Hi, I'd like you to design an electric rotary drive with a stepper motor: a compact unit that swings a tool plate back and forth through 180 degrees. Our customers build handling and assembly machines and want compressed air off their turning stations. They should be able to bolt it on, plug it in and set it up by hand, without a laptop or a drive in the cabinet. So the electronics are on board and no loose cable runs between parts of the unit. Supply is 24 V, 3 A for the load, through a T-coded 4-pin M12. Signals go through an A-coded 8-pin M12.

It needs 2.5 N m rated and 2.7 N m peak, and 150 rpm with a balanced load of 65 kg cm2, roughly a 5 kg disc of 100 mm. The plate face sees 1,200 N sideways or 700 N end-on at rest, and 450 N sideways while moving. Backlash at most 0.2 degrees, end positions repeating to 0.05. Sooner or later somebody will run it into the end at full speed, and it has to survive that. Keep it within 95 wide, 155 long and 145 mm high without cables, under 1.7 kg, IP40. Tools fit on four M4 on a 30 mm circle with 7 mm centring sleeves and a 15 mm centre seat, with a clear 10 mm passage right through. Machines take it by four M5 on a 65 mm square with a 75 mm pilot, or by two M6 in the side, 40 mm apart, with 9 mm sleeves. Keep the motor flange to NEMA 17, like our other drives.

Plan on 2,000 a year at a works cost under 400 euros. We mill, turn, grind and assemble in house, and have regular suppliers for castings, forgings, sheet metal, extrusions, sintered parts, gears, plastics, rubber, heat treatment, plating and circuit boards.

The designer's answer:

## What the plate asks of the drive

- **Torque:** 2.7 N m at the plate, plus an estimated 0.3 N m of seal and bearing drag.
- **Runaway load:** 150 rpm is 15.7 rad/s, so 65 kg cm2 carries ½ × 0.0065 × 15.7² = 0.8 J into the end.
- **Side load:** 1,200 N at the face, 10 mm ahead of the housing's front face.
- **Passage:** 10 mm stays open along the output axis, which rules the layout.

## Getting the passage past the motor

| Choice | Option | At the brief's limits | Result |
|---|---|---|---|
| Drive | Direct | A 42 mm stepper holds about 0.45 N m; 3.0 is needed | Too weak |
| | Planetary stage, motor in line | The rotor's 8 mm shaft fills the centre | No passage |
| | One spur stage, motor above | 9:1, 26 mm between axes | Chosen |
| Controller | Behind the motor | 139 + 37 = 176 mm long | Over 155 |
| | On top of the motor | 127.6 mm high | Chosen |
| Plate bearing | One crossed-roller bearing | Stiff, but dearer than two ball bearings | Loses on cost |
| | Two thin angular contact bearings | Catalogue parts, adjustable | Chosen |
| End stop | Pin on bare rubber | Between no force and 113 N it sinks about 0.45 mm, or 0.9 degrees | Misses 0.05 |
| | Pin on a preloaded hard plate | Does not move under the drive's force | Chosen |

Module 0.4 with 13 and 117 teeth gives exactly 9:1 and 26 mm. Half the motor is 21 mm, so its underside lies 5 mm above the output axis and just clears the 10 mm bore. Any smaller offset would cover the passage.

The rotor must give (2.7 + 0.3) / 0.97 / 9 = 0.34 N m, with 3 % lost in the mesh. The motor holds 0.45 N m at 3 A, so that takes about 2.3 A.

## Holding a 5 mm pinion against its wheel

The teeth carry (2.7 + 0.3) / 0.0234 = 128 N, or 136 N along the pressure line. On a plain motor with its front bearing at the flange, the pinion would hang 29.5 mm out. A 5 mm shaft would then bend 136 × 29.5³ / (3 × 193,000 × 30.7) = 0.20 mm, half a module.

So the motor's 22 mm pilot grows to 25 mm long, reaches through adapter and cover, and carries a 688 bearing 1 mm behind the teeth. The overhang falls to 8 mm. A 625 carries the rear, and a wave washer preloads both. The pinion's 4.3 mm shank is pressed into the shaft inside the front bearing.

Both gears are case-hardened 16MnCr5.

## A plate without play

Two 50 x 65 x 7 bearings sit back to back with a 2 mm spacer between their outer rings. Taken at the ball centres, 1,200 N puts 1,200 × 25.5 / 9 = 3.4 kN on the front one, which is rated 7 kN.

A ring on an M50 x 0.75 thread squeezes the inner rings. It has 30 scallops, and the plate has two lock holes three and a half pitches apart. The ring therefore locks every 6 degrees, which is 0.0125 mm of preload travel.

A V-ring on the clamping ring's hub wipes the housing. A stainless tube carries the passage to a lip seal in the rear cover.

## Ends that are hard for the drive and soft for a crash

A steel arm between plate and wheel carries an 8 mm pin at 30 mm radius. The pin runs in a groove of the rear cover. At each end it meets a 2 mm spring-steel plate, which a rubber buffer holds on the groove's shoulders with an estimated 300 N.

The most the drive can push is 3.4 / 0.030 = 113 N, so the plate stays seated while the rubber keeps more than that of its 300 N. How far it relaxes with age and heat has to be tested. A 0.8 J crash lifts it an estimated 1.6 mm at up to 850 N, and it then returns to its shoulders.

That force acts 15.8 mm behind the middle of the pin's seat, where chamfers leave 4.9 mm of the arm's 5.7 mm to hold the pin. The edge pressure comes to 850 / (8 × 4.9) + 6 × 850 × 15.8 / (8 × 4.9²) = 440 MPa. S355 would yield at 355, so the arm is of S690QL, whose 690 MPa leave a factor of 1.6 at a somewhat higher price.

## Electronics, heat and leads

The controller stands on the motor with both plugs facing up. Their shells screw into the metal lid, so cable pull stays off the solder joints. Three keys and a set of lights allow set-up by hand.

The driver loses about 1.7 W. Its heat slug faces a post of the lid through a pad squeezed to 0.7 mm: 0.0007 / (5 × 85 × 10⁻⁶) = 1.6 K/W, or about 3 K if the chip's whole top conducts, and a few more through the smaller slug alone. The motor's own heat isn't in this sum and has to be measured at 2.5 N m.

A magnet on the rotor's rear end faces an angle sensor across 1 mm. Four phase leads and six encoder leads rise through a window in the controller's floor, with a plug at each end. The board has an open bay at front and rear, so it is laid in between the leads.

## Making the pieces at 2,000 a year

| Pieces | Material | Process | What it asks of the shape |
|---|---|---|---|
| Housing | 6063-T6 | Hollow extrusion, sawn, milled, anodised | One outline along its length |
| Rotating plate, clamping ring | 6061-T6 | Turned, milled, anodised | Round, two chuckings |
| Rear cover, motor adapter | 6061-T6 | Milled, anodised | Cover's motor seat and dowel holes in one set-up |
| Front cap, rear housing | 6061-T6 | Milled from plate, tumbled | Pocket corners of 3.4 mm radius |
| Lid | 6061-T6 | Milled from plate, painted | Pocket corners of 3 mm radius |
| Gear wheel, pinion | 16MnCr5 | Turned, hobbed, hardened, ground | Run-out for the hob |
| Motor shaft, lock screw | Stainless 303 | Turned; shaft also ground | Shaft's steps fall toward the ends |
| Hollow shaft | Stainless 304 | Drawn tube, faced, ground | Plain tube |
| Bearing spacer | S355 | Turned, ground | Parallel faces |
| Bearing retainer, stop arm | S355; arm S690QL | Laser cut; arm also bored and ground | Flat |
| Abutments | Spring steel | Laser cut | Flat |
| End cover | 5052-H32 | Laser cut, countersunk | Flat |
| Buffers | NBR | Die cut | One outline through the sheet |
| Magnet carrier | Brass C360 | Turned | One chucking |
| Controller base | PC-ABS V0 | Injection moulded | Draft, one slide |
| Light guide | PC | Injection moulded | Draft |
| Key mat | Silicone | Pressed in a mould | One parting plane |
| Key foil | PET | Laser cut | Flat |
| Two boards | FR4 | Etched, placed, soldered | Flat |

The cost aim decides the motor's ends. Die castings would need dies for two pieces, and their bearing bores, stack seats and pilot would still be machined. Milling from plate does all of it without a die.

Bearings, seals, wound stator, rotor cores, dowels, plugs and all screws but the lock screw are bought.

## Putting it together and opening it again

1. Bearings and spacer go into the housing from the rear, and the retainer clamps them.
2. The plate follows from the rear. The clamping ring goes on from the front, is set to its preload and locked.
3. Arm and wheel are screwed to the plate.
4. Motor, adapter, cover and controller are built as one group.
5. This group slides onto two dowels. They enter the cover about 2.5 mm before the teeth meet, so the pinion is already in line.

Four M4 screws, reached from behind beside the motor, release the whole drive group. Four lid screws open the electronics.

## Check against the brief

| Target | Verdict |
|---|---|
| 180 degrees | Met: the pin meets a plate 90 degrees to either side |
| 2.5 rated, 2.7 N m peak | To be tested; about 3.4 N m at 2.8 A and low speed by calculation, but the tooth flanks are near their limit |
| 150 rpm with 65 kg cm2 | To be tested; stepper torque falls with speed |
| 1,200 N, 700 N, 450 N | To be tested; 3.4 kN on the front bearing at worst, static rating to be confirmed |
| Backlash 0.2 degrees | To be tested; tooth thinning alone gives 0.06 / 23.4 rad = 0.15, and the 0.05 left is 0.02 mm at the teeth; fits, centre distance and run-out have to be added up before release |
| Ends repeat to 0.05 degrees | To be tested |
| Full-speed run into the end | To be tested; the stop pin's seat sees about 440 MPa by calculation, and the arm yields at 690 |
| 95 x 155 x 145 mm | Met: 83 x 139 x 127.6 |
| Under 1.7 kg | Met by estimate, about 1.5 kg |
| IP40 | To be tested |
| Tool, machine and NEMA 17 patterns, M12 plugs, 10 mm passage | Met at nominal size: M4 on 30 mm with 7 and 15 mm seats, M5 on 65 mm with a 75 mm pilot, M6 40 mm apart with 9 mm seats, T- and A-coded plugs; the passage has no clearance to spare under the motor, so motor and adapter must be made smaller than 42 mm by their tolerances, and the motor's long pilot misses the NEMA 17 flange itself |
| 24 V, 3 A | To be tested; even 2.7 N m at 150 rpm would be 42 W, or 1.8 A before losses |
| Set-up by hand, no loose cables | No loose cables: met; set-up by keys and lights to be tested once the firmware is written |
| Under 400 euros | Not costed, and quotes and machining times must be summed first; catalogue bearings, one gear stage, flat laser-cut steel and no casting dies serve it |

Trade-offs:

- **No brake.** An unbalanced load can turn the plate when power is off. A falling tool can crush a hand, so the manual limits the unit to tools that are balanced both empty and with their workpiece, unless the machine itself holds them. Can your customers work within that? If not, a brake has to be added to the rotor.
- **Own motor.** The flange has the NEMA 17 pattern, but its pilot is 25 mm long and the shaft ends in the pinion, so a stock motor does not fit. Is the pattern alone enough for you? The release waits for your answer. If it isn't, the pinion needs a bearing in the cover itself, so that the motor can have the usual 2 mm pilot. How the shaft then reaches that bearing has still to be worked out, and the model doesn't have it.
- **Homing.** The sensor is absolute over one rotor turn only, so the unit homes against a stop.
- **Tooth flanks.** They are not crowned. With shaft bending I estimate about 1,300 to 1,400 MPa against about 1,470 allowed, so life needs a test; if they pit, the pinion has to be crowned.

design.py (build123d, millimetres) builds the pieces and their assembly, and ends with product, the parts list, where each made piece names the folder of its shop programs. Its other words: bodies: what moves as one, the first standing still; joins: how the copies of a body hold; joints: a tree, each at 0 in the pose drawn; stops: copies that meet at the end of a range; couples: gears, screws, belts and cables; cables: drawn only; order: each copy with the way it comes from, and how far; show: about six seconds of the product at work; stands: false if it is held, hung or bolted down; mounted: what a wall, door or bench holds; carries: the load of its use; yearly: how many are made in a year; spec: the ratings, loads, sizes and flows of such a product; drives: what moves each axis; tools: tool points with their payload. Part 1 of 2:

FILE: design.py
"""Electric swivel unit, size 25, 180 degrees: spur gearbox, hybrid stepper, encoder and controller."""

import math

from build123d import *


# Three groups, each with its own origin. Gearbox: z runs rearward along the output axis from the housing's
# front face, y is up. Motor: the same, from the motor's flange. Controller: z is up from the lid's joint,
# y runs rearward from its front end, which lies over the motor's flange.

# ---- Screws, pins and fits
PITCH = {2: 0.4, 2.5: 0.45, 3: 0.5, 4: 0.7, 5: 0.8, 6: 1.0}
CLEAR = {2: 2.4, 2.5: 2.9, 3: 3.4, 4: 4.5}
DRILL_POINT = 118
EDGE = 0.3  # broken edges and lead-ins
LEAD_IN = 0.5
PLAY = 0.02  # off a pilot or spigot
PRESS = 0.02  # interference of a press fit
BOND = 0.03  # play of a seat that is bonded with retaining compound
MOULD_PLAY = 0.25  # round a moulded piece
PIN_D, PIN_L = 4, 20  # hardened dowels, ISO 8734
PIN_TIGHT, PIN_FREE = PIN_D - PRESS, PIN_D + PLAY

# ---- Gears: one spur stage of 9:1
MODULE, PRESSURE_ANGLE, SHIFT, BACKLASH = 0.4, 20, 0.4, 0.03
PINION_TEETH, WHEEL_TEETH = 13, 117
RATIO = WHEEL_TEETH / PINION_TEETH
OFFSET = MODULE * (PINION_TEETH + WHEEL_TEETH) / 2  # the motor's axis above the output axis
PINION_OD = 6.2  # the tips are shortened, so that they keep a tough core
WHEEL_OD = MODULE * (WHEEL_TEETH + 2 - 2 * SHIFT)
SWIVEL = 180

# ---- Output bearings: two 71810, back to back
BEARING_D, BEARING_OD, BEARING_W, BALL_D, BALLS = 50, 65, 7, 4, 28
BEARING_FRONT, SPACER_L, SPACER_ID = 3, 2, 60.5
SPACER_FRONT = BEARING_FRONT + BEARING_W
BEARING_BACK = SPACER_FRONT + SPACER_L + BEARING_W
NIP = 0.3  # the outer rings stand proud of their seat by more than their widths stray, so the retainer always clamps them
CAVITY_FLOOR = BEARING_BACK - NIP
INNER_SHOULDER_D, OUTER_SHOULDER_D = 55, 62
RETAINER_OD, RETAINER_T, RETAINER_R, RETAINER_SCREWS = 77.6, 2, 35.5, 6

# ---- Housing
SIDE, CORNER_D, HOUSING_L = 83, 106, 39
AXIS_HEIGHT = SIDE / 2
COLLAR_D, COLLAR_H = 75, 3
V_RING_H, V_RING_BODY, V_RING_FITTED = 5, 5.5, 7  # V-ring VA-55: it turns with the clamping ring, and its lip wipes the housing
SEAL_ROOM_D, HUB_HOLE_D = 67, 58
CAVITY_D = 78
MOUNT_SQUARE, MOUNT_DEPTH, MOUNT_MOUTH = 65, 10, 6.4  # four M5
SIDE_SPAN, SIDE_AT, SIDE_DEPTH = 40, 10, 10  # two M6 a side
SIDE_SLEEVE_D, SIDE_SLEEVE_DEPTH = 9, 2.1  # seat of a ZBH-9 centring sleeve
COVER_THREAD, RETAINER_THREAD = 10, 7.5
DOWELS, DOWEL_IN = [(36.5, 24), (-36.5, -24)], 9  # they enter the cover before the teeth meet

# ---- Rotating plate and hollow shaft
PLATE_D, PLATE_FACE, RING_PITCH = BEARING_D, -10, 0.75
RELIEF_D, RELIEF_AT, RELIEF_W = 48.8, 2, 1.6
SEAT_D = BEARING_D - 0.01
PLATE_BACK = 24.8
CENTRE_D, CENTRE_DEPTH = 15, 2.7  # seat of a ZBH-15 centring sleeve
BORE_D, TUBE_OD, TUBE_FRONT, TUBE_BACK = 10, 12, -5.6, 50.2
POCKET_D, POCKET_FLOOR = 28, 6
TOOL_R, TOOL_DEPTH = 15, 9  # four M4
TOOL_SLEEVE_D, TOOL_SLEEVE_DEPTH = 7, 1.6  # seat of a ZBH-7 centring sleeve
MARK_R, MARK_D = 22.5, 2.6
LOCK_R, LOCK_SEAT_D, LOCK_SEAT_DEPTH, LOCK_DEPTH = 22.8, 6, 2.3, 7.5
LOCK_HEAD_D, LOCK_HEAD_H, LOCK_L, LOCK_SLOT_W, LOCK_SLOT_DEPTH = 5.7, 2.2, 4.5, 1, 0.9
LOCK_NECK_D, LOCK_NECK_W = 1.9, 1.1  # thread relief

# ---- Clamping ring: it sets the bearings' preload, and locks every half scallop
RING_OD, RING_FACE, RING_RIM, RING_BEVEL, RING_MOUTH = 67, -9.5, -6, 2.7, 50.2
SCALLOPS, SCALLOP_R, SCALLOP_D = 30, 23, 6
SCALLOP_STEP = 360 / SCALLOPS
LOCK_ANGLES = (-2 * SCALLOP_STEP, -5.5 * SCALLOP_STEP)
WRENCH_R, WRENCH_D, WRENCH_DEPTH = 28, 2.1, 2
SEAL_FLOOR = RING_RIM + V_RING_FITTED

# ---- Stops: a pin on a steel arm runs in a groove of the cover, and meets a hard plate on a rubber buffer at each end
ARM_T, ARM_D, ARM_LUG_D, ARM_FILLET = 5.7, 44, 16, 3
STOP_R, STOP_PIN_D, STOP_PIN_L = 30, 8, 22
GROOVE_W, GROOVE_DEPTH, STOP_POCKET_R = 9, 8.5, 2.6
ABUTMENT_W, ABUTMENT_T, STOP_H = 13, 2, 8
# Each buffer holds its plate on the groove's shoulders with 300 N, so the drive's 115 N meet a rigid end position.
# A full load that coasts in at full speed (0.8 J) lifts the plate 1.6 mm, and is stopped by 850 N.
BUFFER_W, BUFFER_L, BUFFER_FITTED, BUFFER_LEAD_IN = 12, 10, 8.8, 1.5
STOP_POCKET_W, STOP_POCKET_L = ABUTMENT_W + 2 * STOP_POCKET_R, ABUTMENT_T + BUFFER_FITTED

# ---- Wheel and pinion
WHEEL_W, WHEEL_BORE, WHEEL_PILOT_L, ROOT_CUT = 8, 24, ARM_T + 4, 0.4
WHEEL_FRONT = PLATE_BACK + ARM_T
WHEEL_BACK = WHEEL_FRONT + WHEEL_W
WHEEL_SCREW_R, WHEEL_THREAD, WHEEL_DOWEL_IN = 18, 7.5, 7.5
HEAD_SEAT_D, WHEEL_SEAT_DEPTH = 6, 4  # counterbore for an M3 cap screw
TEETH_FRONT, TEETH_BACK = WHEEL_FRONT - LEAD_IN, WHEEL_BACK + LEAD_IN
SHANK_D, SHANK_L = 4.3, 10  # pressed into the motor's shaft; it lies under the teeth's roots, so the hob runs out

# ---- Rear cover and motor adapter
COVER_T, LIP_W, LIP_TOP, LIP_BEVEL = 11.5, 44, 47.7, 4
COVER_BACK = HOUSING_L + COVER_T
MOTOR_SEAT_DEPTH = 3.9
COVER_SEAT_D, COVER_SEAT_DEPTH = 8, 4.4
REAR_SEAL, REAR_SEAL_DEPTH, TUBE_HOLE_D = (TUBE_OD, 22, 7), 7.3, 13
ADAPTER_L, ADAPTER_PLAY = 13.5, 0.1
MOTOR_AT = COVER_BACK + ADAPTER_L

# ---- Motor: NEMA 17 flange
MOTOR_SIDE, MOTOR_CORNER_D, MOTOR_SQUARE, PILOT_D = 42, 54, 31, 22
MOTOR_BLEND, STACK_BLEND = 2.5, 1
CAP_L, STACK_L, STACK_CORNER_D, HORN_L, REAR_L = 9, 30, 50, 2, 24
STACK_BACK = CAP_L + STACK_L
MOTOR_BACK = STACK_BACK + REAR_L
END_SIDE, END_CORNER_D, END_T = 41.6, 53.6, 2
LAMINATIONS = 46
# The motor's inside
POLES, POLE_W, POLE_TEETH, SHOE_T, SLOT_AF, STATOR_BORE, AIR_GAP = 8, 3.6, 6, 1.4, 36, 22, 0.1
LINER_T, COIL_T, COIL_IN, COIL_OUT, INSULATOR_H = 0.4, 2.7, 13.2, 17.3, 4.5
ROTOR_TEETH, TOOTH_DEPTH, CORE_L, DISC_D, DISC_T = 50, 0.6, 13.5, 20, 2
CORE_FRONT = CAP_L + STACK_L / 2 - DISC_T / 2 - CORE_L
COIL_ROOM_AF, COIL_ROOM_DEPTH, REAR_ROOM_DEPTH, BOSS_D, BOSS_GAP = 38, 6, 7.5, 20, 1
# The rotor runs in two bearings. The front cap's pilot reaches through adapter and cover, and carries the front one close behind the teeth.
PILOT_H, PILOT_LIP = MOTOR_AT - HOUSING_L, 1
PINION_BEARING, PINION_BEARING_AT = (8, 16, 5), PILOT_LIP - PILOT_H  # 688, clearance class C3
MOTOR_BEARING, REAR_BEARING_AT = (5, 16, 5), 41  # 625
WAVE_AT, WAVE_H = REAR_BEARING_AT + MOTOR_BEARING[2], 0.9
WAVE_FREE = 1.9  # the stack and the bearings leave the washer 0.6 to 1.5, where it presses with 27 to 9 N
SHAFT_D, SHAFT_BODY_D, SHAFT_COLLAR_D, SHAFT_FRONT, SHAFT_BACK = 5, 8, 10, TEETH_BACK - MOTOR_AT, 51
SHAFT_HOLE_D, CENTRE_HOLE_DEPTH = 13, 1.5
JOURNAL_OVER = 0.005  # k5
CHAMBER_FLOOR, CHAMBER_SIDE, POCKET_R = 50.4, 38, 3.4
CARRIER_D, CARRIER_FRONT, MAGNET_D, MAGNET_T = 8, 47.5, 6, 2.5
ENCODER_AT, ENCODER_SIZE, ENCODER_SCREW_X, END_SCREW_X, POST_D = 55.5, (26, 22), 9.5, 17, 5.5
CHAMBER_LEVELS = [(END_SCREW_X, ENCODER_AT), (ENCODER_SCREW_X, CHAMBER_FLOOR)]
ENCODER_THREAD, END_THREAD, END_SINK_D = 5.2, 5, 4.5
ENCODER_SOCKET_Y = 6
SEAT_W, SEAT_Y, RIB_FOOT, RIB_W = 30, MOTOR_SIDE / 2, 14, 6  # the controller's seat on top of the rear housing
BASE_SCREW_X, BASE_SCREW_AT, PEG_X, PEG_AT, PEG_HOLE_D, PEG_HOLE_DEPTH = 8.5, 56, 10.5, 48.3, 2.2, 2
FOOT_SCREW_X, FOOT_SCREW_AT, FOOT_THREAD = 11.5, 5.7, 7  # its two feet on the front cap
WINDING_BOARD_AT, WINDING_BOARD_T, WINDING_TAB, WINDING_SOCKET_Y = STACK_BACK + INSULATOR_H, 0.8, (13, 20.5), 16.3
PHASE_NOTCH_W, PHASE_NOTCH_END, PHASE_NOTCH_FLOOR = 14, 48, 18  # open toward the stack, for the windings' socket
ENCODER_WAY, WAY_W = (58.6, 10), 5  # window for the encoder's plug: station and length

# ---- Controller
CASE_W, CASE_L, CASE_R, CASE_DRAFT, JOINT_HEIGHT = 42, 65, 2, 2, 103.8
BASE_H, BASE_WALL, BASE_EDGE = 13.5, 2, 0.7
MOTOR_AXIS_Z = AXIS_HEIGHT + OFFSET - JOINT_HEIGHT
BASE_FOOT = MOTOR_AXIS_Z + SEAT_Y
LID_H, STEP_H, LID_WALL, LID_ROOF, LID_EDGE = 6.2, 12.4, 1.8, 2, 0.4
STEP_R, CROWN_R, FOOT_R = 9, 3, 7.5  # the flat round each plug, and the two blends of the step
PLUG_X, PLUG_Y, PLUG_HOLE_D, PLUG_FLANGE_D, PLUG_TOP = 11, 53, 15.8, 14.6, 23.8
POWER_KEY, LOGIC_KEY = 135, 315  # where the plugs' coding keys stand
CORNER_IN, NOTCH_D, NOTCH_DEPTH, CORNER_BOSS_D, LID_HOLE_D = 2.5, 5.7, 2.3, 5.4, CLEAR[2.5]
CORNERS = [(s * (CASE_W / 2 - CORNER_IN), y) for y in (CORNER_IN, CASE_L - CORNER_IN) for s in (-1, 1)]
MENU_D, MENU_LIGHTS = 3, [(11, 9 + 5 * k) for k in range(6)]
BAR_X, BAR_Y, BAR_L, BAR_W, BAR_PITCH = 16.7, 21, 19.5, 2.5, 4
BAR_LIGHTS = [(BAR_X, BAR_Y + BAR_PITCH * k) for k in range(-2, 3)]
KEY_Y, KEY_Z, KEY_H, KEY_MID_W, KEY_END_W, KEY_GAP, KEY_PROUD, KEY_R = 23, -7, 7.4, 10, 8, 1.8, 0.5, 0.7
FOIL_L, FOIL_H, FOIL_T, FOIL_R, FOIL_PLAY = 59.6, 11, 0.3, 1, 0.15
LENS_Y, LENS_D = 42, 3
# The controller's inside
LID_POCKET_R, TAB_W, TAB_OUT, TAB_IN = 3, 4, BASE_WALL + MOULD_PLAY, 3.6
BASE_FLOOR, LID_CEILING = BASE_WALL - BASE_H, LID_H - LID_ROOF
PLUG_SEAT, PLUG_THREAD_D, PLUG_PITCH = STEP_H - 3.4, 14, 1  # each shell is screwed into the lid, which takes the cables' pull and torque
LIMITER_D, LIMITER_BORE, LIMITER_HEAD, LIMITER_GRIP, FOOT_D = 4, 3, (5.5, 1), 0.1, 6.4  # brass sleeves take the base screws' force off the plastic
HATCH, HATCH_Y, HATCH_STEM_W = (14, 8), 45.5, 8  # both leads are plugged into the motor through it
FRONT_BAY, REAR_BAY = (9.5, 6.5), (9, ENCODER_WAY[0] - WAY_W / 2)  # width and floor; the board is laid in between the leads
MAT_L, MAT_H, MAT_T, KEY_WINDOW = 32.6, 10, 0.5, (30.8, 8.4)
BOARD_T, BOARD_Z, BOARD_W, BOARD_L, BOARD_NOTCH = 1.6, -4.8, 36.8, 59.8, 3.4
BOARD_TOP = BOARD_Z + BOARD_T
BOARD_SCREWS, BOARD_HOLE_D, BOARD_BOSS_D = [(-14, 11.8), (6, 6.2), (-13.5, 43.5), (12, 43.5)], 2.4, 4.6
BOARD_POSTS, BOARD_POST_D = [(s * x, y) for s in (-1, 1) for x, y in ((5.3, 53.2), (13, 59.5))], 2.2  # they take the push on the plugs' pins
SWITCH_X, SWITCH_TIP, SWITCH_PITCH = 16.3, 2, 10
SWITCHES = [(SWITCH_X, KEY_Y + k * SWITCH_PITCH) for k in (-1, 0, 1)]
DRIVER_AT, DRIVER_SIZE, PAD_T, PAD_SQUEEZE = (-2, 27.5), (14, 6.1, 1.2), 1, 0.3  # its heat slug faces the lid
MOTOR_SOCKET_AT, ENCODER_SOCKET_AT = (DRIVER_AT[0], 16.2), (0, 46.5)
LID_FINGER_AT, MOTOR_FINGER_AT = (-7.5, 45), (0, 54)  # spring fingers earth the lid, whose paint is masked there, and the motor
FINGER_L, FINGER_W, FINGER_T, FINGER_PRESS = 5, 2.5, 0.12, 0.3
GUIDE_T, LED_ROOM = 1.5, 1.2
POWER_PIN_D, LOGIC_PIN_D, PIN_HOLE_PLAY, PIN_TAIL = 1.5, 0.8, 0.2, BOARD_T + 1


def polar(radius, angle):
    return radius * math.cos(math.radians(angle)), radius * math.sin(math.radians(angle))


def square(side, y=0):
    return [(sx * side / 2, y + sy * side / 2) for sx, sy in ((1, 1), (-1, 1), (-1, -1), (1, -1))]


def pair(x, y=0):
    return [(-x, y), (x, y)]


def contact_ring(radius, count, key):
    """The pins of a male M12 face: the key lies between 1 and 2, and the numbers run counterclockwise."""
    return [polar(radius, key + 360 / count * (k - 0.5)) for k in range(count)]


def slope(angle):
    return math.tan(math.radians(angle))


RETAINER_HOLES = [polar(RETAINER_R, 360 / RETAINER_SCREWS * k) for k in range(RETAINER_SCREWS)]
TOOL_HOLES = [polar(TOOL_R, a) for a in range(0, 360, 90)]
LOCK_HOLES = [polar(LOCK_R, a) for a in LOCK_ANGLES]
SCALLOP_PLACES = [polar(SCALLOP_R, SCALLOP_STEP * k) for k in range(SCALLOPS)]
WRENCH_HOLES = [polar(WRENCH_R, SCALLOP_STEP / 2 + a) for a in (0, 180)]
WHEEL_HOLES = [polar(WHEEL_SCREW_R, a) for a in range(45, 360, 90)]
WHEEL_DOWEL, STOP_PIN = (0, -WHEEL_SCREW_R), (0, -STOP_R)
ABUTMENTS = pair(STOP_R, STOP_PIN_D / 2)  # the middle of each face that the pin meets
GROOVE_ANGLE = SWIVEL / 2 + math.degrees(math.asin(STOP_PIN_D / 2 / STOP_R))  # from straight down
POWER_PINS = contact_ring(2.6, 4, POWER_KEY)  # M12 T, IEC 61076-2-111
LOGIC_PINS = contact_ring(2.75, 7, LOGIC_KEY) + [(0, 0)]  # M12 A, IEC 61076-2-101
BASE_SCREWS, FOOT_SCREWS = pair(BASE_SCREW_X, BASE_SCREW_AT), pair(FOOT_SCREW_X, FOOT_SCREW_AT)

# ---- Turned outlines from front to rear: radius, station, and a chamfer where there is one
PLATE_OUTSIDE = [(PLATE_D / 2, PLATE_FACE, LEAD_IN), (PLATE_D / 2, RELIEF_AT), (RELIEF_D / 2, RELIEF_AT), (RELIEF_D / 2, RELIEF_AT + RELIEF_W),
                 (SEAT_D / 2, RELIEF_AT + RELIEF_W), (SEAT_D / 2, BEARING_BACK), (INNER_SHOULDER_D / 2, BEARING_BACK),
                 (INNER_SHOULDER_D / 2, PLATE_BACK, EDGE)]
PLATE_INSIDE = [(CENTRE_D / 2, PLATE_FACE, EDGE), (CENTRE_D / 2, PLATE_FACE + CENTRE_DEPTH), (BORE_D / 2, PLATE_FACE + CENTRE_DEPTH, EDGE),
                (BORE_D / 2, TUBE_FRONT), (TUBE_OD / 2, TUBE_FRONT), (TUBE_OD / 2, POCKET_FLOOR, LEAD_IN), (POCKET_D / 2, POCKET_FLOOR),
                (POCKET_D / 2, PLATE_BACK, LEAD_IN)]
RING_OUTSIDE = [(RING_OD / 2, RING_FACE, RING_BEVEL), (RING_OD / 2, RING_RIM), (INNER_SHOULDER_D / 2, RING_RIM), (INNER_SHOULDER_D / 2, BEARING_FRONT, LEAD_IN)]
RING_INSIDE = [(RING_MOUTH / 2, RING_FACE), (RING_MOUTH / 2, RING_RIM), (PLATE_D / 2, RING_RIM), (PLATE_D / 2, BEARING_FRONT, EDGE)]
TUBE_OUTSIDE = [((TUBE_OD - BOND) / 2, TUBE_FRONT, EDGE), ((TUBE_OD - BOND) / 2, TUBE_BACK, LEAD_IN)]
TUBE_INSIDE = [(BORE_D / 2, TUBE_FRONT, EDGE), (BORE_D / 2, TUBE_BACK)]
SPACER_OUTSIDE = [(BEARING_OD / 2 - 0.05, 0, EDGE), (BEARING_OD / 2 - 0.05, SPACER_L)]
SPACER_INSIDE = [(SPACER_ID / 2, 0, EDGE), (SPACER_ID / 2, SPACER_L)]
WHEEL_OUTSIDE = [((POCKET_D - PLAY) / 2, WHEEL_FRONT - WHEEL_PILOT_L, LEAD_IN), ((POCKET_D - PLAY) / 2, WHEEL_FRONT, ROOT_CUT), (WHEEL_OD / 2, WHEEL_FRONT),
                 (WHEEL_OD / 2, WHEEL_BACK, LEAD_IN)]
WHEEL_INSIDE = [(WHEEL_BORE / 2, WHEEL_FRONT - WHEEL_PILOT_L), (WHEEL_BORE / 2, WHEEL_BACK)]
PINION_OUTSIDE = [(PINION_OD / 2, TEETH_FRONT, LEAD_IN), (PINION_OD / 2, TEETH_BACK), ((SHANK_D + PRESS) / 2, TEETH_BACK), ((SHANK_D + PRESS) / 2, TEETH_BACK + SHANK_L, EDGE)]
FRONT_JOURNAL_R = PINION_BEARING[0] / 2  # h6: the pinion's shank, pressed in under it, swells it into the bearing's bore
REAR_JOURNAL_R = (MOTOR_BEARING[0] + JOURNAL_OVER) / 2
SHAFT_OUTSIDE = [(FRONT_JOURNAL_R, SHAFT_FRONT, EDGE), (FRONT_JOURNAL_R, PINION_BEARING_AT + PINION_BEARING[2]), (SHAFT_COLLAR_D / 2, PINION_BEARING_AT + PINION_BEARING[2]),
                 (SHAFT_COLLAR_D / 2, CORE_FRONT), ((SHAFT_BODY_D + PRESS) / 2, CORE_FRONT), ((SHAFT_BODY_D + PRESS) / 2, REAR_BEARING_AT, EDGE),
                 (REAR_JOURNAL_R, REAR_BEARING_AT), (REAR_JOURNAL_R, SHAFT_BACK, EDGE)]
CARRIER_OUTSIDE = [(CARRIER_D / 2, CARRIER_FRONT), (CARRIER_D / 2, SHAFT_BACK + MAGNET_T, EDGE)]
CARRIER_INSIDE = [((SHAFT_D + BOND) / 2, CARRIER_FRONT), ((SHAFT_D + BOND) / 2, SHAFT_BACK), (MAGNET_D / 2 + 0.025, SHAFT_BACK), (MAGNET_D / 2 + 0.025, SHAFT_BACK + MAGNET_T)]
LOCK_OUTSIDE = [(2.5 / 2, -LOCK_L, EDGE), (2.5 / 2, -LOCK_NECK_W), (LOCK_NECK_D / 2, -LOCK_NECK_W), (LOCK_NECK_D / 2, 0), (LOCK_HEAD_D / 2, 0), (LOCK_HEAD_D / 2, LOCK_HEAD_H, EDGE)]


def chamfered(points):
    """A closed outline whose corners are cut back by their third number."""
    out = []
    for k, (a, b, *cut) in enumerate(points):
        for near in (points[k - 1], points[(k + 1) % len(points)]) if cut else ():
            share = cut[0] / math.dist((a, b), near[:2])
            out.append((a + (near[0] - a) * share, b + (near[1] - b) * share))
        if not cut:
            out.append((a, b))
    return out


def half_section(outside, inside=None):
    """The sketch of a round piece, to be revolved about Z."""
    inside = inside or [(0, outside[0][1]), (0, outside[-1][1])]
    with BuildSketch(Plane.XZ) as sketch:
        with BuildLine():
            Polyline(chamfered(outside + inside[::-1]), close=True)
        make_face()
    return sketch.sketch


def round_body(outside, inside=None):
    with BuildPart() as body:
        revolve(half_section(outside, inside), Axis.Z)
    return body.part


def sleeve(bore, outer, length, edge=0.0):
    cut = (edge,) if edge else ()
    return round_body([(outer / 2, 0, *cut), (outer / 2, length, *cut)], [(bore / 2, 0, *cut), (bore / 2, length, *cut)] if bore else None)


def point_length(d):
    return d / 2 / slope(DRILL_POINT / 2)


def drilled(d, depth, mouth=0.0):
    """A blind hole down from z = 0, with the drill's point and a countersunk mouth."""
    top = [(d / 2, (d - mouth) / 2), (mouth / 2, 0)] if mouth else [(d / 2, 0)]
    with BuildPart() as hole:
        revolve(half_section([(d / 2, -depth), *top], [(0, -depth - point_length(d)), (0, 0)]), Axis.Z)
    return hole.part


def core_depth(size, depth):
    return depth + 2 * PITCH[size]


def tapped(size, depth, mouth=0.0):
    """A blind metric thread down from z = 0, over its core hole."""
    core, top = size - PITCH[size], [(size / 2, (size - mouth) / 2), (mouth / 2, 0)] if mouth else [(size / 2, 0)]
    floor = core_depth(size, depth)
    return round_body([(core / 2, -floor), (core / 2, -depth), (size / 2, -depth), *top], [(0, -floor - point_length(core)), (0, 0)])


def on(z, places, facing=1):
    """Places on the face at z; facing is the way that the face looks along Z."""
    return [Pos(x, y, z) * Rot(0, 0 if facing > 0 else 180, 0) for x, y in places]


def cropped_square(side, corner_d, z=0, blend=0.0):
    """A square whose corners are turned off."""
    with BuildSketch(Plane.XY.offset(z)) as sketch:
        Rectangle(side, side)
        Circle(corner_d / 2, mode=Mode.INTERSECT)
        if blend:
            fillet(sketch.vertices(), blend)
    return sketch.sketch


def cone(d, z0, z1, draft):
    """A drafted round that is d across at z0 and narrows toward z1."""
    return round_body(sorted([(d / 2, z0), (d / 2 - abs(z1 - z0) * slope(draft), z1)], key=lambda p: p[1]))


def gear_outline(teeth, shift, z):
    """Involute teeth, the first on +X."""
    angle = math.radians(PRESSURE_ANGLE)
    pitch_r = MODULE * teeth / 2
    base_r, tip_r, root_r = pitch_r * math.cos(angle), pitch_r + MODULE * (1 + shift), pitch_r - MODULE * (1.25 - shift)
    thickness = MODULE * (math.pi / 2 + 2 * shift * math.tan(angle)) - BACKLASH

    def half_angle(r):
        roll = math.acos(min(base_r / r, 1))
        return math.degrees(thickness / 2 / pitch_r + math.tan(angle) - angle - math.tan(roll) + roll)

    low, step = max(base_r, root_r), 360 / teeth
    radii = (low, (low + tip_r) / 2, tip_r)
    with BuildSketch(Plane.XY.offset(z)) as sketch:
        edges = []
        for k in range(teeth):
            up, down = ([polar(r, k * step + s * half_angle(r)) for r in radii] for s in (-1, 1))
            gap = [polar(root_r, k * step + half_angle(low)), polar(root_r, (k + 1) * step - half_angle(low))]
            way = [down[0], *gap, polar(low, (k + 1) * step - half_angle(low))] if low > root_r else gap
            edges += [Edge.make_three_point_arc(*up), Edge.make_line(up[-1], down[-1]), Edge.make_three_point_arc(*down[::-1])]
            edges += [Edge.make_line(a, b) for a, b in zip(way, way[1:])]
        add(Face(Wire(edges)))
    return sketch.sketch


# ======== Gearbox

def make_housing():
    with BuildPart() as housing:
        extrude(cropped_square(SIDE, CORNER_D), HOUSING_L)
        chamfer(housing.edges().filter_by(Plane.XY), EDGE)
        revolve(half_section([(COLLAR_D / 2, -COLLAR_H, EDGE), (COLLAR_D / 2, 0)]), Axis.Z)
        seal_r, seat_r = SEAL_ROOM_D / 2, BEARING_OD / 2
        revolve(half_section([(seal_r + EDGE, -COLLAR_H), (seal_r, EDGE - COLLAR_H), (seal_r, SEAL_FLOOR), (HUB_HOLE_D / 2, SEAL_FLOOR),
                              (HUB_HOLE_D / 2, BEARING_FRONT), (seat_r, BEARING_FRONT), (seat_r, CAVITY_FLOOR - EDGE), (seat_r + EDGE, CAVITY_FLOOR),
                              (CAVITY_D / 2, CAVITY_FLOOR), (CAVITY_D / 2, HOUSING_L - EDGE), (CAVITY_D / 2 + EDGE, HOUSING_L)]), Axis.Z, mode=Mode.SUBTRACT)
        with Locations(*on(0, square(MOUNT_SQUARE), -1)):
            add(tapped(5, MOUNT_DEPTH, MOUNT_MOUTH), mode=Mode.SUBTRACT)
        with Locations(*[Pos(s * SIDE / 2, y, SIDE_AT) * Rot(0, s * 90, 0) for s in (-1, 1) for y in (-SIDE_SPAN / 2, SIDE_SPAN / 2)]):
            Hole(SIDE_SLEEVE_D / 2, SIDE_SLEEVE_DEPTH)
            with Locations((0, 0, -SIDE_SLEEVE_DEPTH)):
                add(tapped(6, SIDE_DEPTH - SIDE_SLEEVE_DEPTH, 6 + 2 * EDGE), mode=Mode.SUBTRACT)
        with Locations(*on(HOUSING_L, square(MOUNT_SQUARE))):
            add(tapped(4, COVER_THREAD, 4 + 2 * EDGE), mode=Mode.SUBTRACT)
        with Locations(*on(HOUSING_L, DOWELS)):
            add(drilled(PIN_TIGHT, DOWEL_IN + 1, PIN_D + 2 * EDGE), mode=Mode.SUBTRACT)
        with Locations(*on(CAVITY_FLOOR, RETAINER_HOLES)):
            add(tapped(3, RETAINER_THREAD), mode=Mode.SUBTRACT)
    return housing.part


def make_rotating_plate():
    with BuildPart() as plate:
        revolve(half_section(PLATE_OUTSIDE, PLATE_INSIDE), Axis.Z)
        with Locations(*on(PLATE_FACE, TOOL_HOLES, -1)):
            Hole(TOOL_SLEEVE_D / 2, TOOL_SLEEVE_DEPTH)
            with Locations((0, 0, -TOOL_SLEEVE_DEPTH)):
                add(tapped(4, TOOL_DEPTH - TOOL_SLEEVE_DEPTH, 4 + 2 * EDGE), mode=Mode.SUBTRACT)
        with Locations(*on(PLATE_FACE, LOCK_HOLES, -1)):
            add(tapped(2.5, LOCK_DEPTH), mode=Mode.SUBTRACT)
            Hole(LOCK_SEAT_D / 2, LOCK_SEAT_DEPTH)
        with Locations((0, MARK_R, PLATE_FACE)):  # index mark
            Cone(MARK_D / 2, 0, MARK_D / 2 / slope(60), align=(Align.CENTER, Align.CENTER, Align.MIN), mode=Mode.SUBTRACT)
        with Locations(*on(PLATE_BACK, WHEEL_HOLES)):
            add(tapped(3, WHEEL_THREAD, 3 + 2 * EDGE), mode=Mode.SUBTRACT)
        with Locations(*on(PLATE_BACK, [WHEEL_DOWEL])):
            add(drilled(PIN_TIGHT, WHEEL_DOWEL_IN + 1, PIN_D + 2 * EDGE), mode=Mode.SUBTRACT)
    return plate.part


def make_clamping_ring():
    with BuildPart() as ring:
        revolve(half_section(RING_OUTSIDE, RING_INSIDE), Axis.Z)
        with BuildSketch(Plane.XY.offset(RING_FACE)):
            with Locations(*SCALLOP_PLACES):
                Circle(SCALLOP_D / 2)
        extrude(amount=RING_RIM - RING_FACE, mode=Mode.SUBTRACT)
        with Locations(*on(RING_FACE, WRENCH_HOLES, -1)):
            add(drilled(WRENCH_D, WRENCH_DEPTH), mode=Mode.SUBTRACT)
    return ring.part


def make_lock_screw():
    with BuildPart() as screw:
        revolve(half_section(LOCK_OUTSIDE), Axis.Z)
        with Locations((0, 0, LOCK_HEAD_H)):
            Box(LOCK_SLOT_W, 2 * LOCK_HEAD_D, 2 * LOCK_SLOT_DEPTH, mode=Mode.SUBTRACT)
    return screw.part


def make_hollow_shaft():
    return round_body(TUBE_OUTSIDE, TUBE_INSIDE)


def make_bearing_spacer():
    return round_body(SPACER_OUTSIDE, SPACER_INSIDE)


def make_bearing_retainer():
    with BuildPart() as retainer:
        with BuildSketch():
            Circle(RETAINER_OD / 2)
            Circle(OUTER_SHOULDER_D / 2, mode=Mode.SUBTRACT)
            with Locations(*RETAINER_HOLES):
                Circle(CLEAR[3] / 2, mode=Mode.SUBTRACT)
        extrude(amount=RETAINER_T)
    return retainer.part


def arm_outline():
    with BuildSketch() as outline:
        Circle(ARM_D / 2)
        SlotCenterPoint((0, -STOP_R / 2), STOP_PIN, ARM_LUG_D)
        fillet([v for v in outline.vertices() if -ARM_D / 2 < v.Y < -ARM_D / 4], ARM_FILLET)
    return outline.sketch


def make_stop_arm():
    with BuildPart() as arm:
        extrude(arm_outline(), ARM_T)
        with Locations(*on(ARM_T, [(0, 0)])):
            CounterSinkHole(POCKET_D / 2, POCKET_D / 2 + LEAD_IN, counter_sink_angle=90)
        with Locations(*on(ARM_T, [STOP_PIN])):
            CounterSinkHole((STOP_PIN_D - PRESS) / 2, STOP_PIN_D / 2 + EDGE, counter_sink_angle=90)
        with Locations(WHEEL_DOWEL):
            Hole(PIN_FREE / 2)
        with Locations(*WHEEL_HOLES):
            Hole(CLEAR[3] / 2)
    return arm.part


def make_abutment():
    """The pin meets its face at z = 0."""
    with BuildPart() as abutment:
        with BuildSketch():
            RectangleRounded(ABUTMENT_W, STOP_H, LEAD_IN)
        extrude(amount=ABUTMENT_T)
    return abutment.part


BUFFER_OUTLINE = [(0, -STOP_H / 2), (0, STOP_H / 2), (BUFFER_L, STOP_H / 2, BUFFER_LEAD_IN), (BUFFER_L, -STOP_H / 2, BUFFER_LEAD_IN)]


def make_buffer():
    """At its free length, along x from its abutment."""
    with BuildPart() as buffer:
        with BuildSketch():
            Polygon(*chamfered(BUFFER_OUTLINE)[::-1], align=None)
        extrude(amount=BUFFER_W)
    return buffer.part


def make_gear_wheel():
    with BuildPart() as wheel:
        revolve(half_section(WHEEL_OUTSIDE[2:]), Axis.Z)
        extrude(gear_outline(WHEEL_TEETH, -SHIFT, WHEEL_FRONT), WHEEL_W, mode=Mode.INTERSECT)
        revolve(half_section([*WHEEL_OUTSIDE[:2], (WHEEL_SCREW_R, WHEEL_FRONT), (WHEEL_SCREW_R, WHEEL_BACK)]), Axis.Z)
        with Locations((0, 0, WHEEL_BACK)):
            Hole(WHEEL_BORE / 2)
        with Locations(*on(WHEEL_BACK, WHEEL_HOLES)):
            CounterBoreHole(CLEAR[3] / 2, HEAD_SEAT_D / 2, WHEEL_SEAT_DEPTH)
        with Locations(*on(WHEEL_BACK, [WHEEL_DOWEL])):
            Hole(PIN_FREE / 2)
    return wheel.part


def make_pinion():
    with BuildPart() as pinion:
        revolve(half_section(PINION_OUTSIDE[:2]), Axis.Z)
        extrude(gear_outline(PINION_TEETH, SHIFT, TEETH_FRONT), TEETH_BACK - TEETH_FRONT, mode=Mode.INTERSECT)
        revolve(half_section(PINION_OUTSIDE[2:]), Axis.Z)
    return pinion.part


LIP_OUTLINE = [(LIP_W / 2, 0), (LIP_W / 2, LIP_TOP, LIP_BEVEL), (-LIP_W / 2, LIP_TOP, LIP_BEVEL), (-LIP_W / 2, 0)]


def stop_groove():
    with BuildSketch(Plane.XY.offset(HOUSING_L)) as groove:
        with BuildLine(mode=Mode.PRIVATE) as arc:
            CenterArc((0, 0), STOP_R, -90 - GROOVE_ANGLE, 2 * GROOVE_ANGLE)
        SlotArc(arc.edge(), GROOVE_W)
    return groove.sketch


def stop_pockets():
    """They are wider than the buffers, which bulge."""
    with BuildSketch(Plane.XY.offset(HOUSING_L)) as pockets:
        with Locations(*ABUTMENTS):
            RectangleRounded(STOP_POCKET_W, STOP_POCKET_L, STOP_POCKET_R, align=(Align.CENTER, Align.MIN))
    return pockets.sketch


def make_rear_cover():
    with BuildPart() as cover:
        with BuildSketch(Plane.XY.offset(HOUSING_L)):
            add(cropped_square(SIDE, CORNER_D))
            Polygon(*chamfered(LIP_OUTLINE), align=None)
        extrude(amount=COVER_T)
        chamfer(cover.edges().group_by(Axis.Z)[0], EDGE)
        for sketch in (stop_groove(), stop_pockets()):
            extrude(sketch, GROOVE_DEPTH, dir=(0, 0, 1), mode=Mode.SUBTRACT)
        with Locations((0, 0, COVER_BACK)):
            CounterBoreHole(TUBE_HOLE_D / 2, REAR_SEAL[1] / 2, REAR_SEAL_DEPTH)
            CounterSinkHole(TUBE_HOLE_D / 2, REAR_SEAL[1] / 2 + EDGE, counter_sink_angle=90)
        with Locations((0, OFFSET, COVER_BACK)):
            CounterSinkHole(PILOT_D / 2, PILOT_D / 2 + EDGE, counter_sink_angle=90)
        with Locations(*on(COVER_BACK, square(MOUNT_SQUARE))):
            CounterBoreHole(CLEAR[4] / 2, COVER_SEAT_D / 2, COVER_SEAT_DEPTH)
        with Locations(*on(HOUSING_L, DOWELS, -1)):
            CounterSinkHole(PIN_FREE / 2, PIN_D / 2 + EDGE, counter_sink_angle=90)
        with Locations(*on(HOUSING_L, square(MOTOR_SQUARE, OFFSET), -1)):
            CounterBoreHole(CLEAR[3] / 2, HEAD_SEAT_D / 2, MOTOR_SEAT_DEPTH)
    return cover.part


def make_motor_adapter():
    with BuildPart() as adapter:
        extrude(cropped_square(MOTOR_SIDE, MOTOR_CORNER_D), -ADAPTER_L)
        Hole((PILOT_D + ADAPTER_PLAY) / 2)
        chamfer(adapter.edges().group_by(Axis.Z)[-1], EDGE)
        with Locations(*square(MOTOR_SQUARE)):
            Hole(CLEAR[3] / 2)
    return adapter.part


# ======== Motor

def octagon(across_flats, z=0, corner=0.0):
    with BuildSketch(Plane.XY.offset(z)) as sketch:
        RegularPolygon(across_flats / 2, POLES, major_radius=False, rotation=180 / POLES)
        if corner:
            fillet(sketch.vertices(), corner)
    return sketch.sketch


def end_shield(seat, way, length, room_depth, bearing_floor, pilot=0):
    """An end of the motor that reaches from the stack's seat along way. Its four corners stand over the stack and centre it."""
    register, r, mouth = (STACK_CORNER_D + PLAY) / 2, MOTOR_BEARING[1] / 2, seat + way * BOSS_GAP
    bores = [(register + EDGE, seat - way * HORN_L), (register, seat - way * (HORN_L - EDGE)), (register, seat), (BOSS_D / 2, seat), (BOSS_D / 2, mouth),
             (r + EDGE, mouth), (r, mouth + way * EDGE), (r, bearing_floor), (SHAFT_HOLE_D / 2, bearing_floor), (SHAFT_HOLE_D / 2, seat + way * (length + pilot))]
    with BuildPart() as shield:
        extrude(cropped_square(MOTOR_SIDE, MOTOR_CORNER_D, seat - way * HORN_L, MOTOR_BLEND), way * (HORN_L + length))
        if pilot:
            revolve(half_section([((PILOT_D - PLAY) / 2, -pilot, LEAD_IN), ((PILOT_D - PLAY) / 2, 0)]), Axis.Z)
        extrude(coil_room(seat), way * room_depth, mode=Mode.SUBTRACT)
        revolve(half_section(bores[::way]), Axis.Z, mode=Mode.SUBTRACT)
    return shield.part


def coil_room(z=0):
    with BuildSketch(Plane.XY.offset(z)) as room:
        add(octagon(COIL_ROOM_AF, corner=POCKET_R))
        Circle(BOSS_D / 2, mode=Mode.SUBTRACT)
    return room.sketch


def motor_top(height):
    """A level face of the motor; its y is the motor's station."""
    return Plane((0, height, 0), x_dir=(-1, 0, 0), z_dir=(0, 1, 0))


def make_front_cap():
    with BuildPart() as cap:
        add(end_shield(CAP_L, -1, CAP_L, COIL_ROOM_DEPTH, PINION_BEARING_AT, PILOT_H))  # the long bore leads the rotor into the stator
        with Locations(*on(CAP_L, square(MOTOR_SQUARE))):  # M3 right through: mounting screws from the front, tie screws from the rear
            Hole(3 / 2)
        with Locations(motor_top(SEAT_Y)):
            with Locations(*FOOT_SCREWS):
                Hole(2.5 / 2, FOOT_THREAD)
    return cap.part


def encoder_chamber(post_x, z=0):
    """The chamber's outline, with a post on each side and two ribs for the controller's screws."""
    with BuildSketch(Plane.XY.offset(z)) as chamber:
        Rectangle(CHAMBER_SIDE, CHAMBER_SIDE)
        with Locations(*pair(post_x + POST_D)):
            SlotCenterToCenter(2 * POST_D, POST_D, mode=Mode.SUBTRACT)
        with Locations(*pair(BASE_SCREW_X, RIB_FOOT + RIB_W)):
            RectangleRounded(RIB_W, 2 * RIB_W, 1, mode=Mode.SUBTRACT)
        offset(amount=-POCKET_R)
        offset(amount=POCKET_R)
    return chamber.sketch


def make_rear_housing():
    with BuildPart() as housing:
        add(end_shield(STACK_BACK, 1, REAR_L, REAR_ROOM_DEPTH, WAVE_AT + WAVE_H))
        for post_x, floor in CHAMBER_LEVELS:
            extrude(encoder_chamber(post_x, floor), MOTOR_BACK - floor, mode=Mode.SUBTRACT)
        with Locations(*on(CHAMBER_FLOOR, square(MOTOR_SQUARE))):
            Hole(CLEAR[3] / 2, CHAMBER_FLOOR - STACK_BACK)
        with Locations(*on(ENCODER_AT, pair(ENCODER_SCREW_X))):
            add(tapped(2, ENCODER_THREAD), mode=Mode.SUBTRACT)
        with Locations(*on(MOTOR_BACK, pair(END_SCREW_X))):
            add(tapped(2, END_THREAD), mode=Mode.SUBTRACT)
        seat = motor_top(SEAT_Y)
        with BuildSketch(seat):
            with Locations((0, PHASE_NOTCH_END)):
                RectangleRounded(PHASE_NOTCH_W, REAR_L, WAY_W / 2 + 0.1, align=(Align.CENTER, Align.MAX))
            with Locations((0, ENCODER_WAY[0])):
                SlotOverall(ENCODER_WAY[1], WAY_W)
        extrude(amount=PHASE_NOTCH_FLOOR - SEAT_Y, mode=Mode.SUBTRACT)
        with Locations(seat):
            with Locations(*BASE_SCREWS):
                Hole(2.5 / 2, SEAT_Y - RIB_FOOT + 1)
            with Locations(*pair(PEG_X, PEG_AT)):
                add(drilled(PEG_HOLE_D, PEG_HOLE_DEPTH), mode=Mode.SUBTRACT)
    return housing.part


def make_end_cover():
    with BuildPart() as cover:
        extrude(cropped_square(END_SIDE, END_CORNER_D, blend=MOTOR_BLEND), END_T)
        with Locations(*on(END_T, pair(END_SCREW_X))):
            CounterSinkHole(CLEAR[2] / 2, END_SINK_D / 2, counter_sink_angle=90)
    return cover.part


def make_motor_shaft():
    with BuildPart() as shaft:
        revolve(half_section(SHAFT_OUTSIDE), Axis.Z)
        with Locations(*on(SHAFT_FRONT, [(0, 0)], -1)):
            add(drilled(SHANK_D, SHANK_L + 1, SHANK_D + 2 * EDGE), mode=Mode.SUBTRACT)
        with Locations((0, 0, SHAFT_BACK)):
            Cone(0, CENTRE_HOLE_DEPTH * slope(30), CENTRE_HOLE_DEPTH, align=(Align.CENTER, Align.CENTER, Align.MAX), mode=Mode.SUBTRACT)
    return shaft.part


def make_magnet_carrier():
    return round_body(CARRIER_OUTSIDE, CARRIER_INSIDE)


def make_encoder_board():
    with BuildPart() as board:
        with BuildSketch():
            Rectangle(*ENCODER_SIZE)
            with Locations(*pair(ENCODER_SCREW_X)):
                Circle(CLEAR[2] / 2, mode=Mode.SUBTRACT)
        extrude(amount=BOARD_T)
    return board.part


def stator_slots(grow=0.0):
    """The eight slots between the poles, less a liner that is grow thick."""
    with BuildSketch() as slots:
        add(octagon(SLOT_AF - 2 * grow))
        Circle(STATOR_BORE / 2 + SHOE_T + grow, mode=Mode.SUBTRACT)
        with PolarLocations(SLOT_AF / 2, POLES):
            Rectangle(SLOT_AF / 2, POLE_W + 2 * grow, mode=Mode.SUBTRACT)
    return slots.sketch


def make_stator_stack():
    tooth_step = 360 / ROTOR_TEETH
    with BuildPart() as stack:
        with BuildSketch():
            add(cropped_square(MOTOR_SIDE, STACK_CORNER_D, blend=STACK_BLEND))
            add(stator_slots(), mode=Mode.SUBTRACT)
            Circle(STATOR_BORE / 2, mode=Mode.SUBTRACT)
            with PolarLocations(STATOR_BORE / 2, POLES, 180 / POLES):
                Rectangle(4 * SHOE_T, 1.1, mode=Mode.SUBTRACT)
            for k in range(POLE_TEETH - 1):
                with PolarLocations(STATOR_BORE / 2, POLES, (k + 1 - POLE_TEETH / 2) * tooth_step):
                    Rectangle(2 * TOOTH_DEPTH, 0.75, mode=Mode.SUBTRACT)
            with Locations(*square(MOTOR_SQUARE)):
                Circle(CLEAR[3] / 2, mode=Mode.SUBTRACT)
        extrude(amount=STACK_L)
        with BuildPart(mode=Mode.PRIVATE) as seam:
            Box(2 * MOTOR_SIDE, 2 * MOTOR_SIDE, 0.16)
            extrude(cropped_square(MOTOR_SIDE - 0.2, STACK_CORNER_D - 0.2, blend=STACK_BLEND - 0.1), 1, both=True, mode=Mode.SUBTRACT)
        with Locations(*[(0, 0, STACK_L * k / LAMINATIONS) for k in range(1, LAMINATIONS)]):
            add(seam.part, mode=Mode.SUBTRACT)
    return stack.part


def make_winding_insulator():
    """It lies on the stack's face at z = 0, and lines the poles down to the stack's middle."""
    with BuildPart() as insulator:
        with BuildSketch():
            add(octagon(SLOT_AF + LINER_T))
            add(octagon(SLOT_AF - 2 * LINER_T), mode=Mode.SUBTRACT)
            with PolarLocations(COIL_IN - LINER_T, POLES):
                Rectangle(LINER_T, POLE_W + 4)
        extrude(amount=INSULATOR_H)
        with Locations((0, 0, LINER_T)):
            with PolarLocations((COIL_IN - LINER_T + SLOT_AF / 2) / 2, POLES):
                Box(SLOT_AF / 2 - COIL_IN + LINER_T, POLE_W + 2 * LINER_T, STACK_L / 2, align=(Align.CENTER, Align.CENTER, Align.MAX))
        with PolarLocations(SLOT_AF / 2, POLES):
            Box(SLOT_AF / 2, POLE_W, STACK_L, align=(Align.CENTER, Align.CENTER, Align.MAX), mode=Mode.SUBTRACT)
    return insulator.part


def make_stator_coil():
    wide, long = POLE_W + 2 * LINER_T, STACK_L + 2 * LINER_T
    with BuildPart() as coil:
        with BuildSketch(Plane.YZ.offset(COIL_IN)):
            RectangleRounded(wide + 2 * COIL_T, long + 2 * COIL_T, COIL_T)
            Rectangle(wide, long, mode=Mode.SUBTRACT)
        extrude(amount=COIL_OUT - COIL_IN)
    return coil.part


def make_winding_board():
    with BuildPart() as board:
        with BuildSketch():
            add(octagon(SLOT_AF + LINER_T))
            Rectangle(*WINDING_TAB, align=(Align.CENTER, Align.MIN))
            Circle(COIL_IN - 1, mode=Mode.SUBTRACT)
            with Locations((0, 7)):
                Rectangle(2 * SLOT_AF, SLOT_AF, align=(Align.CENTER, Align.MIN), mode=Mode.INTERSECT)
        extrude(amount=WINDING_BOARD_T)
    return board.part

def make_rotor_core():
    r, step = STATOR_BORE / 2 - AIR_GAP, 360 / ROTOR_TEETH
    tooth = [(r - TOOTH_DEPTH, -0.25), (r, -0.2), (r, 0.2), (r - TOOTH_DEPTH, 0.25)]
    with BuildPart() as core:
        with BuildSketch():
            Polygon(*[polar(radius, (k + share) * step) for k in range(ROTOR_TEETH) for radius, share in tooth], align=None)
            Circle(SHAFT_BODY_D / 2, mode=Mode.SUBTRACT)
        extrude(amount=CORE_L)
    return core.part


def make_wave_washer():
    """As fitted, and a little into the seat that it presses on."""
    sheet_t = 0.2
    wave = (WAVE_H + 0.3 - sheet_t) / 2
    rims = [Edge.make_spline([(*polar(d / 2, a), wave + wave * math.cos(math.radians(3 * a))) for a in range(0, 360, 10)], periodic=True) for d in (12.8, 15.6)]
    with BuildPart() as washer:
        extrude(Face.make_surface_from_curves(*rims), amount=sheet_t, dir=(0, 0, 1))
    return washer.part


# ======== Controller

def case_outline(inset, z):
    """The case's outline at z, drafted both ways from the joint."""
    inset += abs(z) * slope(CASE_DRAFT)
    with BuildSketch(Plane.XY.offset(z)) as sketch:
        with Locations((0, CASE_L / 2)):
            RectangleRounded(CASE_W - 2 * inset, CASE_L - 2 * inset, max(CASE_R - inset, 1))
    return sketch.sketch


def case_body(inset, z):
    with BuildPart() as body:
        extrude(case_outline(inset, 0), z, taper=CASE_DRAFT)
    return body.part


STEP_ANGLE = math.acos(1 - (STEP_H - LID_H) / (CROWN_R + FOOT_R))  # where the step is steepest
FOOT_AT = STEP_R + (CROWN_R + FOOT_R) * math.sin(STEP_ANGLE)


def lid_roof():
    """All that lies under the lid's top. The step sweeps round both plugs."""
    top, foot, far = (STEP_R, STEP_H), (FOOT_AT, LID_H), CASE_L + 10
    steepest = (STEP_R + CROWN_R * math.sin(STEP_ANGLE), STEP_H - CROWN_R * (1 - math.cos(STEP_ANGLE)))

    def profile(plane):
        with BuildSketch(plane) as sketch:
            with BuildLine():
                Polyline(foot, (far, foot[1]), (far, -1), (0, -1), (0, top[1]), top)
                RadiusArc(top, steepest, CROWN_R)
                RadiusArc(steepest, foot, -FOOT_R)
            make_face()
        return sketch.sketch

    with BuildPart() as half:
        forward = Plane((PLUG_X, PLUG_Y, 0), x_dir=(0, -1, 0), z_dir=(-1, 0, 0))
        extrude(profile(forward), 2 * PLUG_X, dir=(-1, 0, 0))
        for s in (-1, 1):
            revolve(profile(forward.offset(PLUG_X - s * PLUG_X)), Axis((s * PLUG_X, PLUG_Y, 0), (0, 0, s)), 90)
            extrude(profile(Plane((s * PLUG_X, PLUG_Y, 0), x_dir=(s, 0, 0), z_dir=(0, -s, 0))), CASE_L, dir=(0, 1, 0))
        with Locations((0, PLUG_Y, top[1])):
            Box(2 * PLUG_X, CASE_L, top[1] + 1, align=(Align.CENTER, Align.MIN, Align.MAX))
    return half.part


def head_seat(y):
    return (LID_H if y < PLUG_Y else STEP_H) - NOTCH_DEPTH


HEAT_POST_Z = BOARD_TOP + DRIVER_SIZE[2] + PAD_T - PAD_SQUEEZE

LID_TABS = [Pos(0, 0), Pos(0, CASE_L) * Rot(0, 0, 180), Pos(CASE_W / 2, 41) * Rot(0, 0, 90), Pos(-CASE_W / 2, 41) * Rot(0, 0, -90)]  # on the outline, y inward


def lid_room():
    """The outline of the lid's inside: bosses in the corners, a rib above each tab, and the post that takes the driver's heat."""
    with BuildSketch() as room:
        add(case_outline(LID_WALL, 0))
        with Locations(*CORNERS):
            Circle(CORNER_BOSS_D / 2, mode=Mode.SUBTRACT)
        with Locations(*LID_TABS):
            RectangleRounded(TAB_W, 2 * TAB_IN, 0.5, mode=Mode.SUBTRACT)
        offset(amount=-LID_POCKET_R)
        offset(amount=LID_POCKET_R)
        add(heat_post(), mode=Mode.SUBTRACT)
    return room.sketch


def heat_post():
    with BuildSketch() as post:
        with Locations(DRIVER_AT):
            RectangleRounded(DRIVER_SIZE[0], DRIVER_SIZE[1], 1)
    return post.sketch


def make_lid():
    with BuildPart() as lid:
        add(case_body(0, STEP_H + 1))
        add(lid_roof(), mode=Mode.INTERSECT)
        sides = [f for f in lid.faces() if abs(f.normal_at().Z - math.sin(math.radians(CASE_DRAFT))) < 0.01]
        fillet([e for f in sides for e in f.edges() if e.bounding_box().min.Z > LID_H / 2], LID_EDGE)
        with BuildSketch():  # the post, and four tabs that centre the lid in the base
            with Locations(*LID_TABS):
                Rectangle(3 * TAB_W, 2 * TAB_IN)
            add(case_outline(TAB_OUT, 0), mode=Mode.INTERSECT)
            add(lid_room(), mode=Mode.SUBTRACT)
            add(heat_post())
        extrude(amount=HEAT_POST_Z)
        extrude(lid_room(), LID_CEILING, mode=Mode.SUBTRACT)
        with Locations(*[(x, y, head_seat(y)) for x, y in CORNERS]):
            Cylinder(NOTCH_D / 2, STEP_H, align=(Align.CENTER, Align.CENTER, Align.MIN), mode=Mode.SUBTRACT)
        with Locations(*on(STEP_H, pair(PLUG_X, PLUG_Y))):
            CounterBoreHole(PLUG_THREAD_D / 2, PLUG_HOLE_D / 2, STEP_H - PLUG_SEAT, STEP_H - LID_CEILING)
            CounterSinkHole(PLUG_THREAD_D / 2, PLUG_HOLE_D / 2 + EDGE, STEP_H - LID_CEILING, 90)
        with Locations(*on(LID_H, MENU_LIGHTS)):
            Hole(MENU_D / 2, LID_ROOF + 1)
        with BuildSketch(Plane.XY.offset(LID_H)):
            with Locations((BAR_X, BAR_Y)):
                SlotOverall(BAR_L, BAR_W, rotation=90)
        extrude(amount=-LID_ROOF, mode=Mode.SUBTRACT)
        with Locations(*CORNERS):
            Hole(LID_HOLE_D / 2)
    return lid.part


# The key side leans with the base's draft. Its x runs rearward from the middle key, its z outward.
KEY_SIDE = Plane((CASE_W / 2 + KEY_Z * slope(CASE_DRAFT), KEY_Y, KEY_Z), x_dir=(0, 1, 0), z_dir=(1, 0, -slope(CASE_DRAFT)))
FOIL_X, LENS_X = CASE_L / 2 - KEY_Y, LENS_Y - KEY_Y
LENS_SHANK_D, LENS_GRIP = 2.6, 0.1


def base_room():
    """The base's inside with its bosses, their pilot holes and the ways through the floor."""
    with BuildPart() as room:
        add(case_body(BASE_WALL, BASE_FLOOR))
        with Locations(*CORNERS):
            add(cone(CORNER_BOSS_D, BASE_FLOOR, 0, 1), mode=Mode.SUBTRACT)
            add(cone(2.1, 0, BASE_FLOOR - 0.3, 0.5))
        with Locations(*BOARD_SCREWS):
            add(cone(BOARD_BOSS_D, BASE_FLOOR, BOARD_Z, 1), mode=Mode.SUBTRACT)
            add(cone(1.8, BOARD_Z, BASE_FLOOR - 0.3, 0.5))
        with Locations(*BOARD_POSTS):
            add(cone(BOARD_POST_D, BASE_FLOOR, BOARD_Z, 1), mode=Mode.SUBTRACT)
        with BuildSketch(Plane.XY.offset(BASE_FLOOR)) as hatch:
            with Locations((0, HATCH_Y)):
                Rectangle(*HATCH)
                Rectangle(HATCH_STEM_W, ENCODER_WAY[0] + WAY_W / 2 - HATCH_Y, align=(Align.CENTER, Align.MIN))
            fillet(hatch.vertices(), 1)
        extrude(amount=-BASE_WALL, taper=CASE_DRAFT)
        with Locations(*BASE_SCREWS, *FOOT_SCREWS):
            seat_r = (LIMITER_D - LIMITER_GRIP) / 2
            add(round_body([(seat_r, BASE_FOOT), (seat_r, BASE_FLOOR - 1), (seat_r + 0.2, BASE_FLOOR)]))
    return room.part


def base_key_room():
    """Recesses for foil and key mat, and the openings behind keys and lens."""
    with BuildPart() as room:
        with BuildSketch(KEY_SIDE):
            with Locations((FOIL_X, 0)):
                RectangleRounded(FOIL_L + 2 * FOIL_PLAY, FOIL_H + 2 * FOIL_PLAY, FOIL_R + FOIL_PLAY)
        extrude(amount=-FOIL_T, taper=2 * CASE_DRAFT)
        with BuildSketch(KEY_SIDE.offset(-FOIL_T)):
            RectangleRounded(MAT_L + 2 * FOIL_PLAY, MAT_H + 2 * FOIL_PLAY, FOIL_R)
        extrude(amount=-MAT_T, taper=2 * CASE_DRAFT)
        with BuildSketch(KEY_SIDE.offset(-FOIL_T - MAT_T)):
            RectangleRounded(*KEY_WINDOW, FOIL_R)
        extrude(amount=FOIL_T + MAT_T - BASE_WALL - 0.1, taper=2 * CASE_DRAFT)
        with BuildSketch(Plane.YZ.offset(KEY_SIDE.origin.X)):
            with Locations((LENS_Y, KEY_Z)):
                Circle(LENS_SHANK_D / 2)
        extrude(amount=-BASE_WALL - 0.2)
    return room.part


def make_controller_base():
    with BuildPart() as base:
        add(case_body(0, -BASE_H))
        fillet(base.edges().group_by(Axis.Z)[0], BASE_EDGE)
        with BuildSketch(Plane.XY.offset(-BASE_H)):  # the pedestal that stands on the motor's rear housing, and the feet
            with Locations((0, (STACK_BACK + MOTOR_BACK) / 2)):
                RectangleRounded(SEAT_W - 0.4, REAR_L - 0.2, 3)
                RectangleRounded(SEAT_W - 2.8, REAR_L - 2.6, 1.8, mode=Mode.SUBTRACT)
            with Locations(*BASE_SCREWS, *FOOT_SCREWS):
                Circle(FOOT_D / 2)
        extrude(amount=BASE_FOOT + BASE_H, taper=1)
        with Locations(*pair(PEG_X, PEG_AT)):
            add(cone(PEG_HOLE_D - MOULD_PLAY, -BASE_H, BASE_FOOT - 1.5, 1))
        add([base_room(), base_key_room()], mode=Mode.SUBTRACT)
    return base.part


def key_outlines(grow=0.0):
    """Back, edit and forward."""
    inner = KEY_MID_W / 2 + KEY_GAP - grow
    high, wide = KEY_H + 2 * grow, KEY_END_W + 2 * grow
    with BuildSketch() as keys:
        Rectangle(KEY_MID_W + 2 * grow, high)
        for s in (-1, 1):
            with Locations((s * (inner + (wide - high / 2) / 2), 0)):
                Rectangle(wide - high / 2, high)
            with Locations((s * (inner + wide - high / 2), 0)):
                Circle(high / 2)
        fillet([v for v in keys.vertices() if abs(v.X) < inner + 0.1], KEY_R + grow)
    return keys.sketch


def make_key_foil():
    with BuildPart() as foil:
        with BuildSketch():
            with Locations((FOIL_X, 0)):
                RectangleRounded(FOIL_L, FOIL_H, FOIL_R)
            add(key_outlines(FOIL_PLAY), mode=Mode.SUBTRACT)
            with Locations((LENS_X, 0)):
                Circle(LENS_D / 2 + FOIL_PLAY, mode=Mode.SUBTRACT)
        extrude(amount=FOIL_T)
    return foil.part
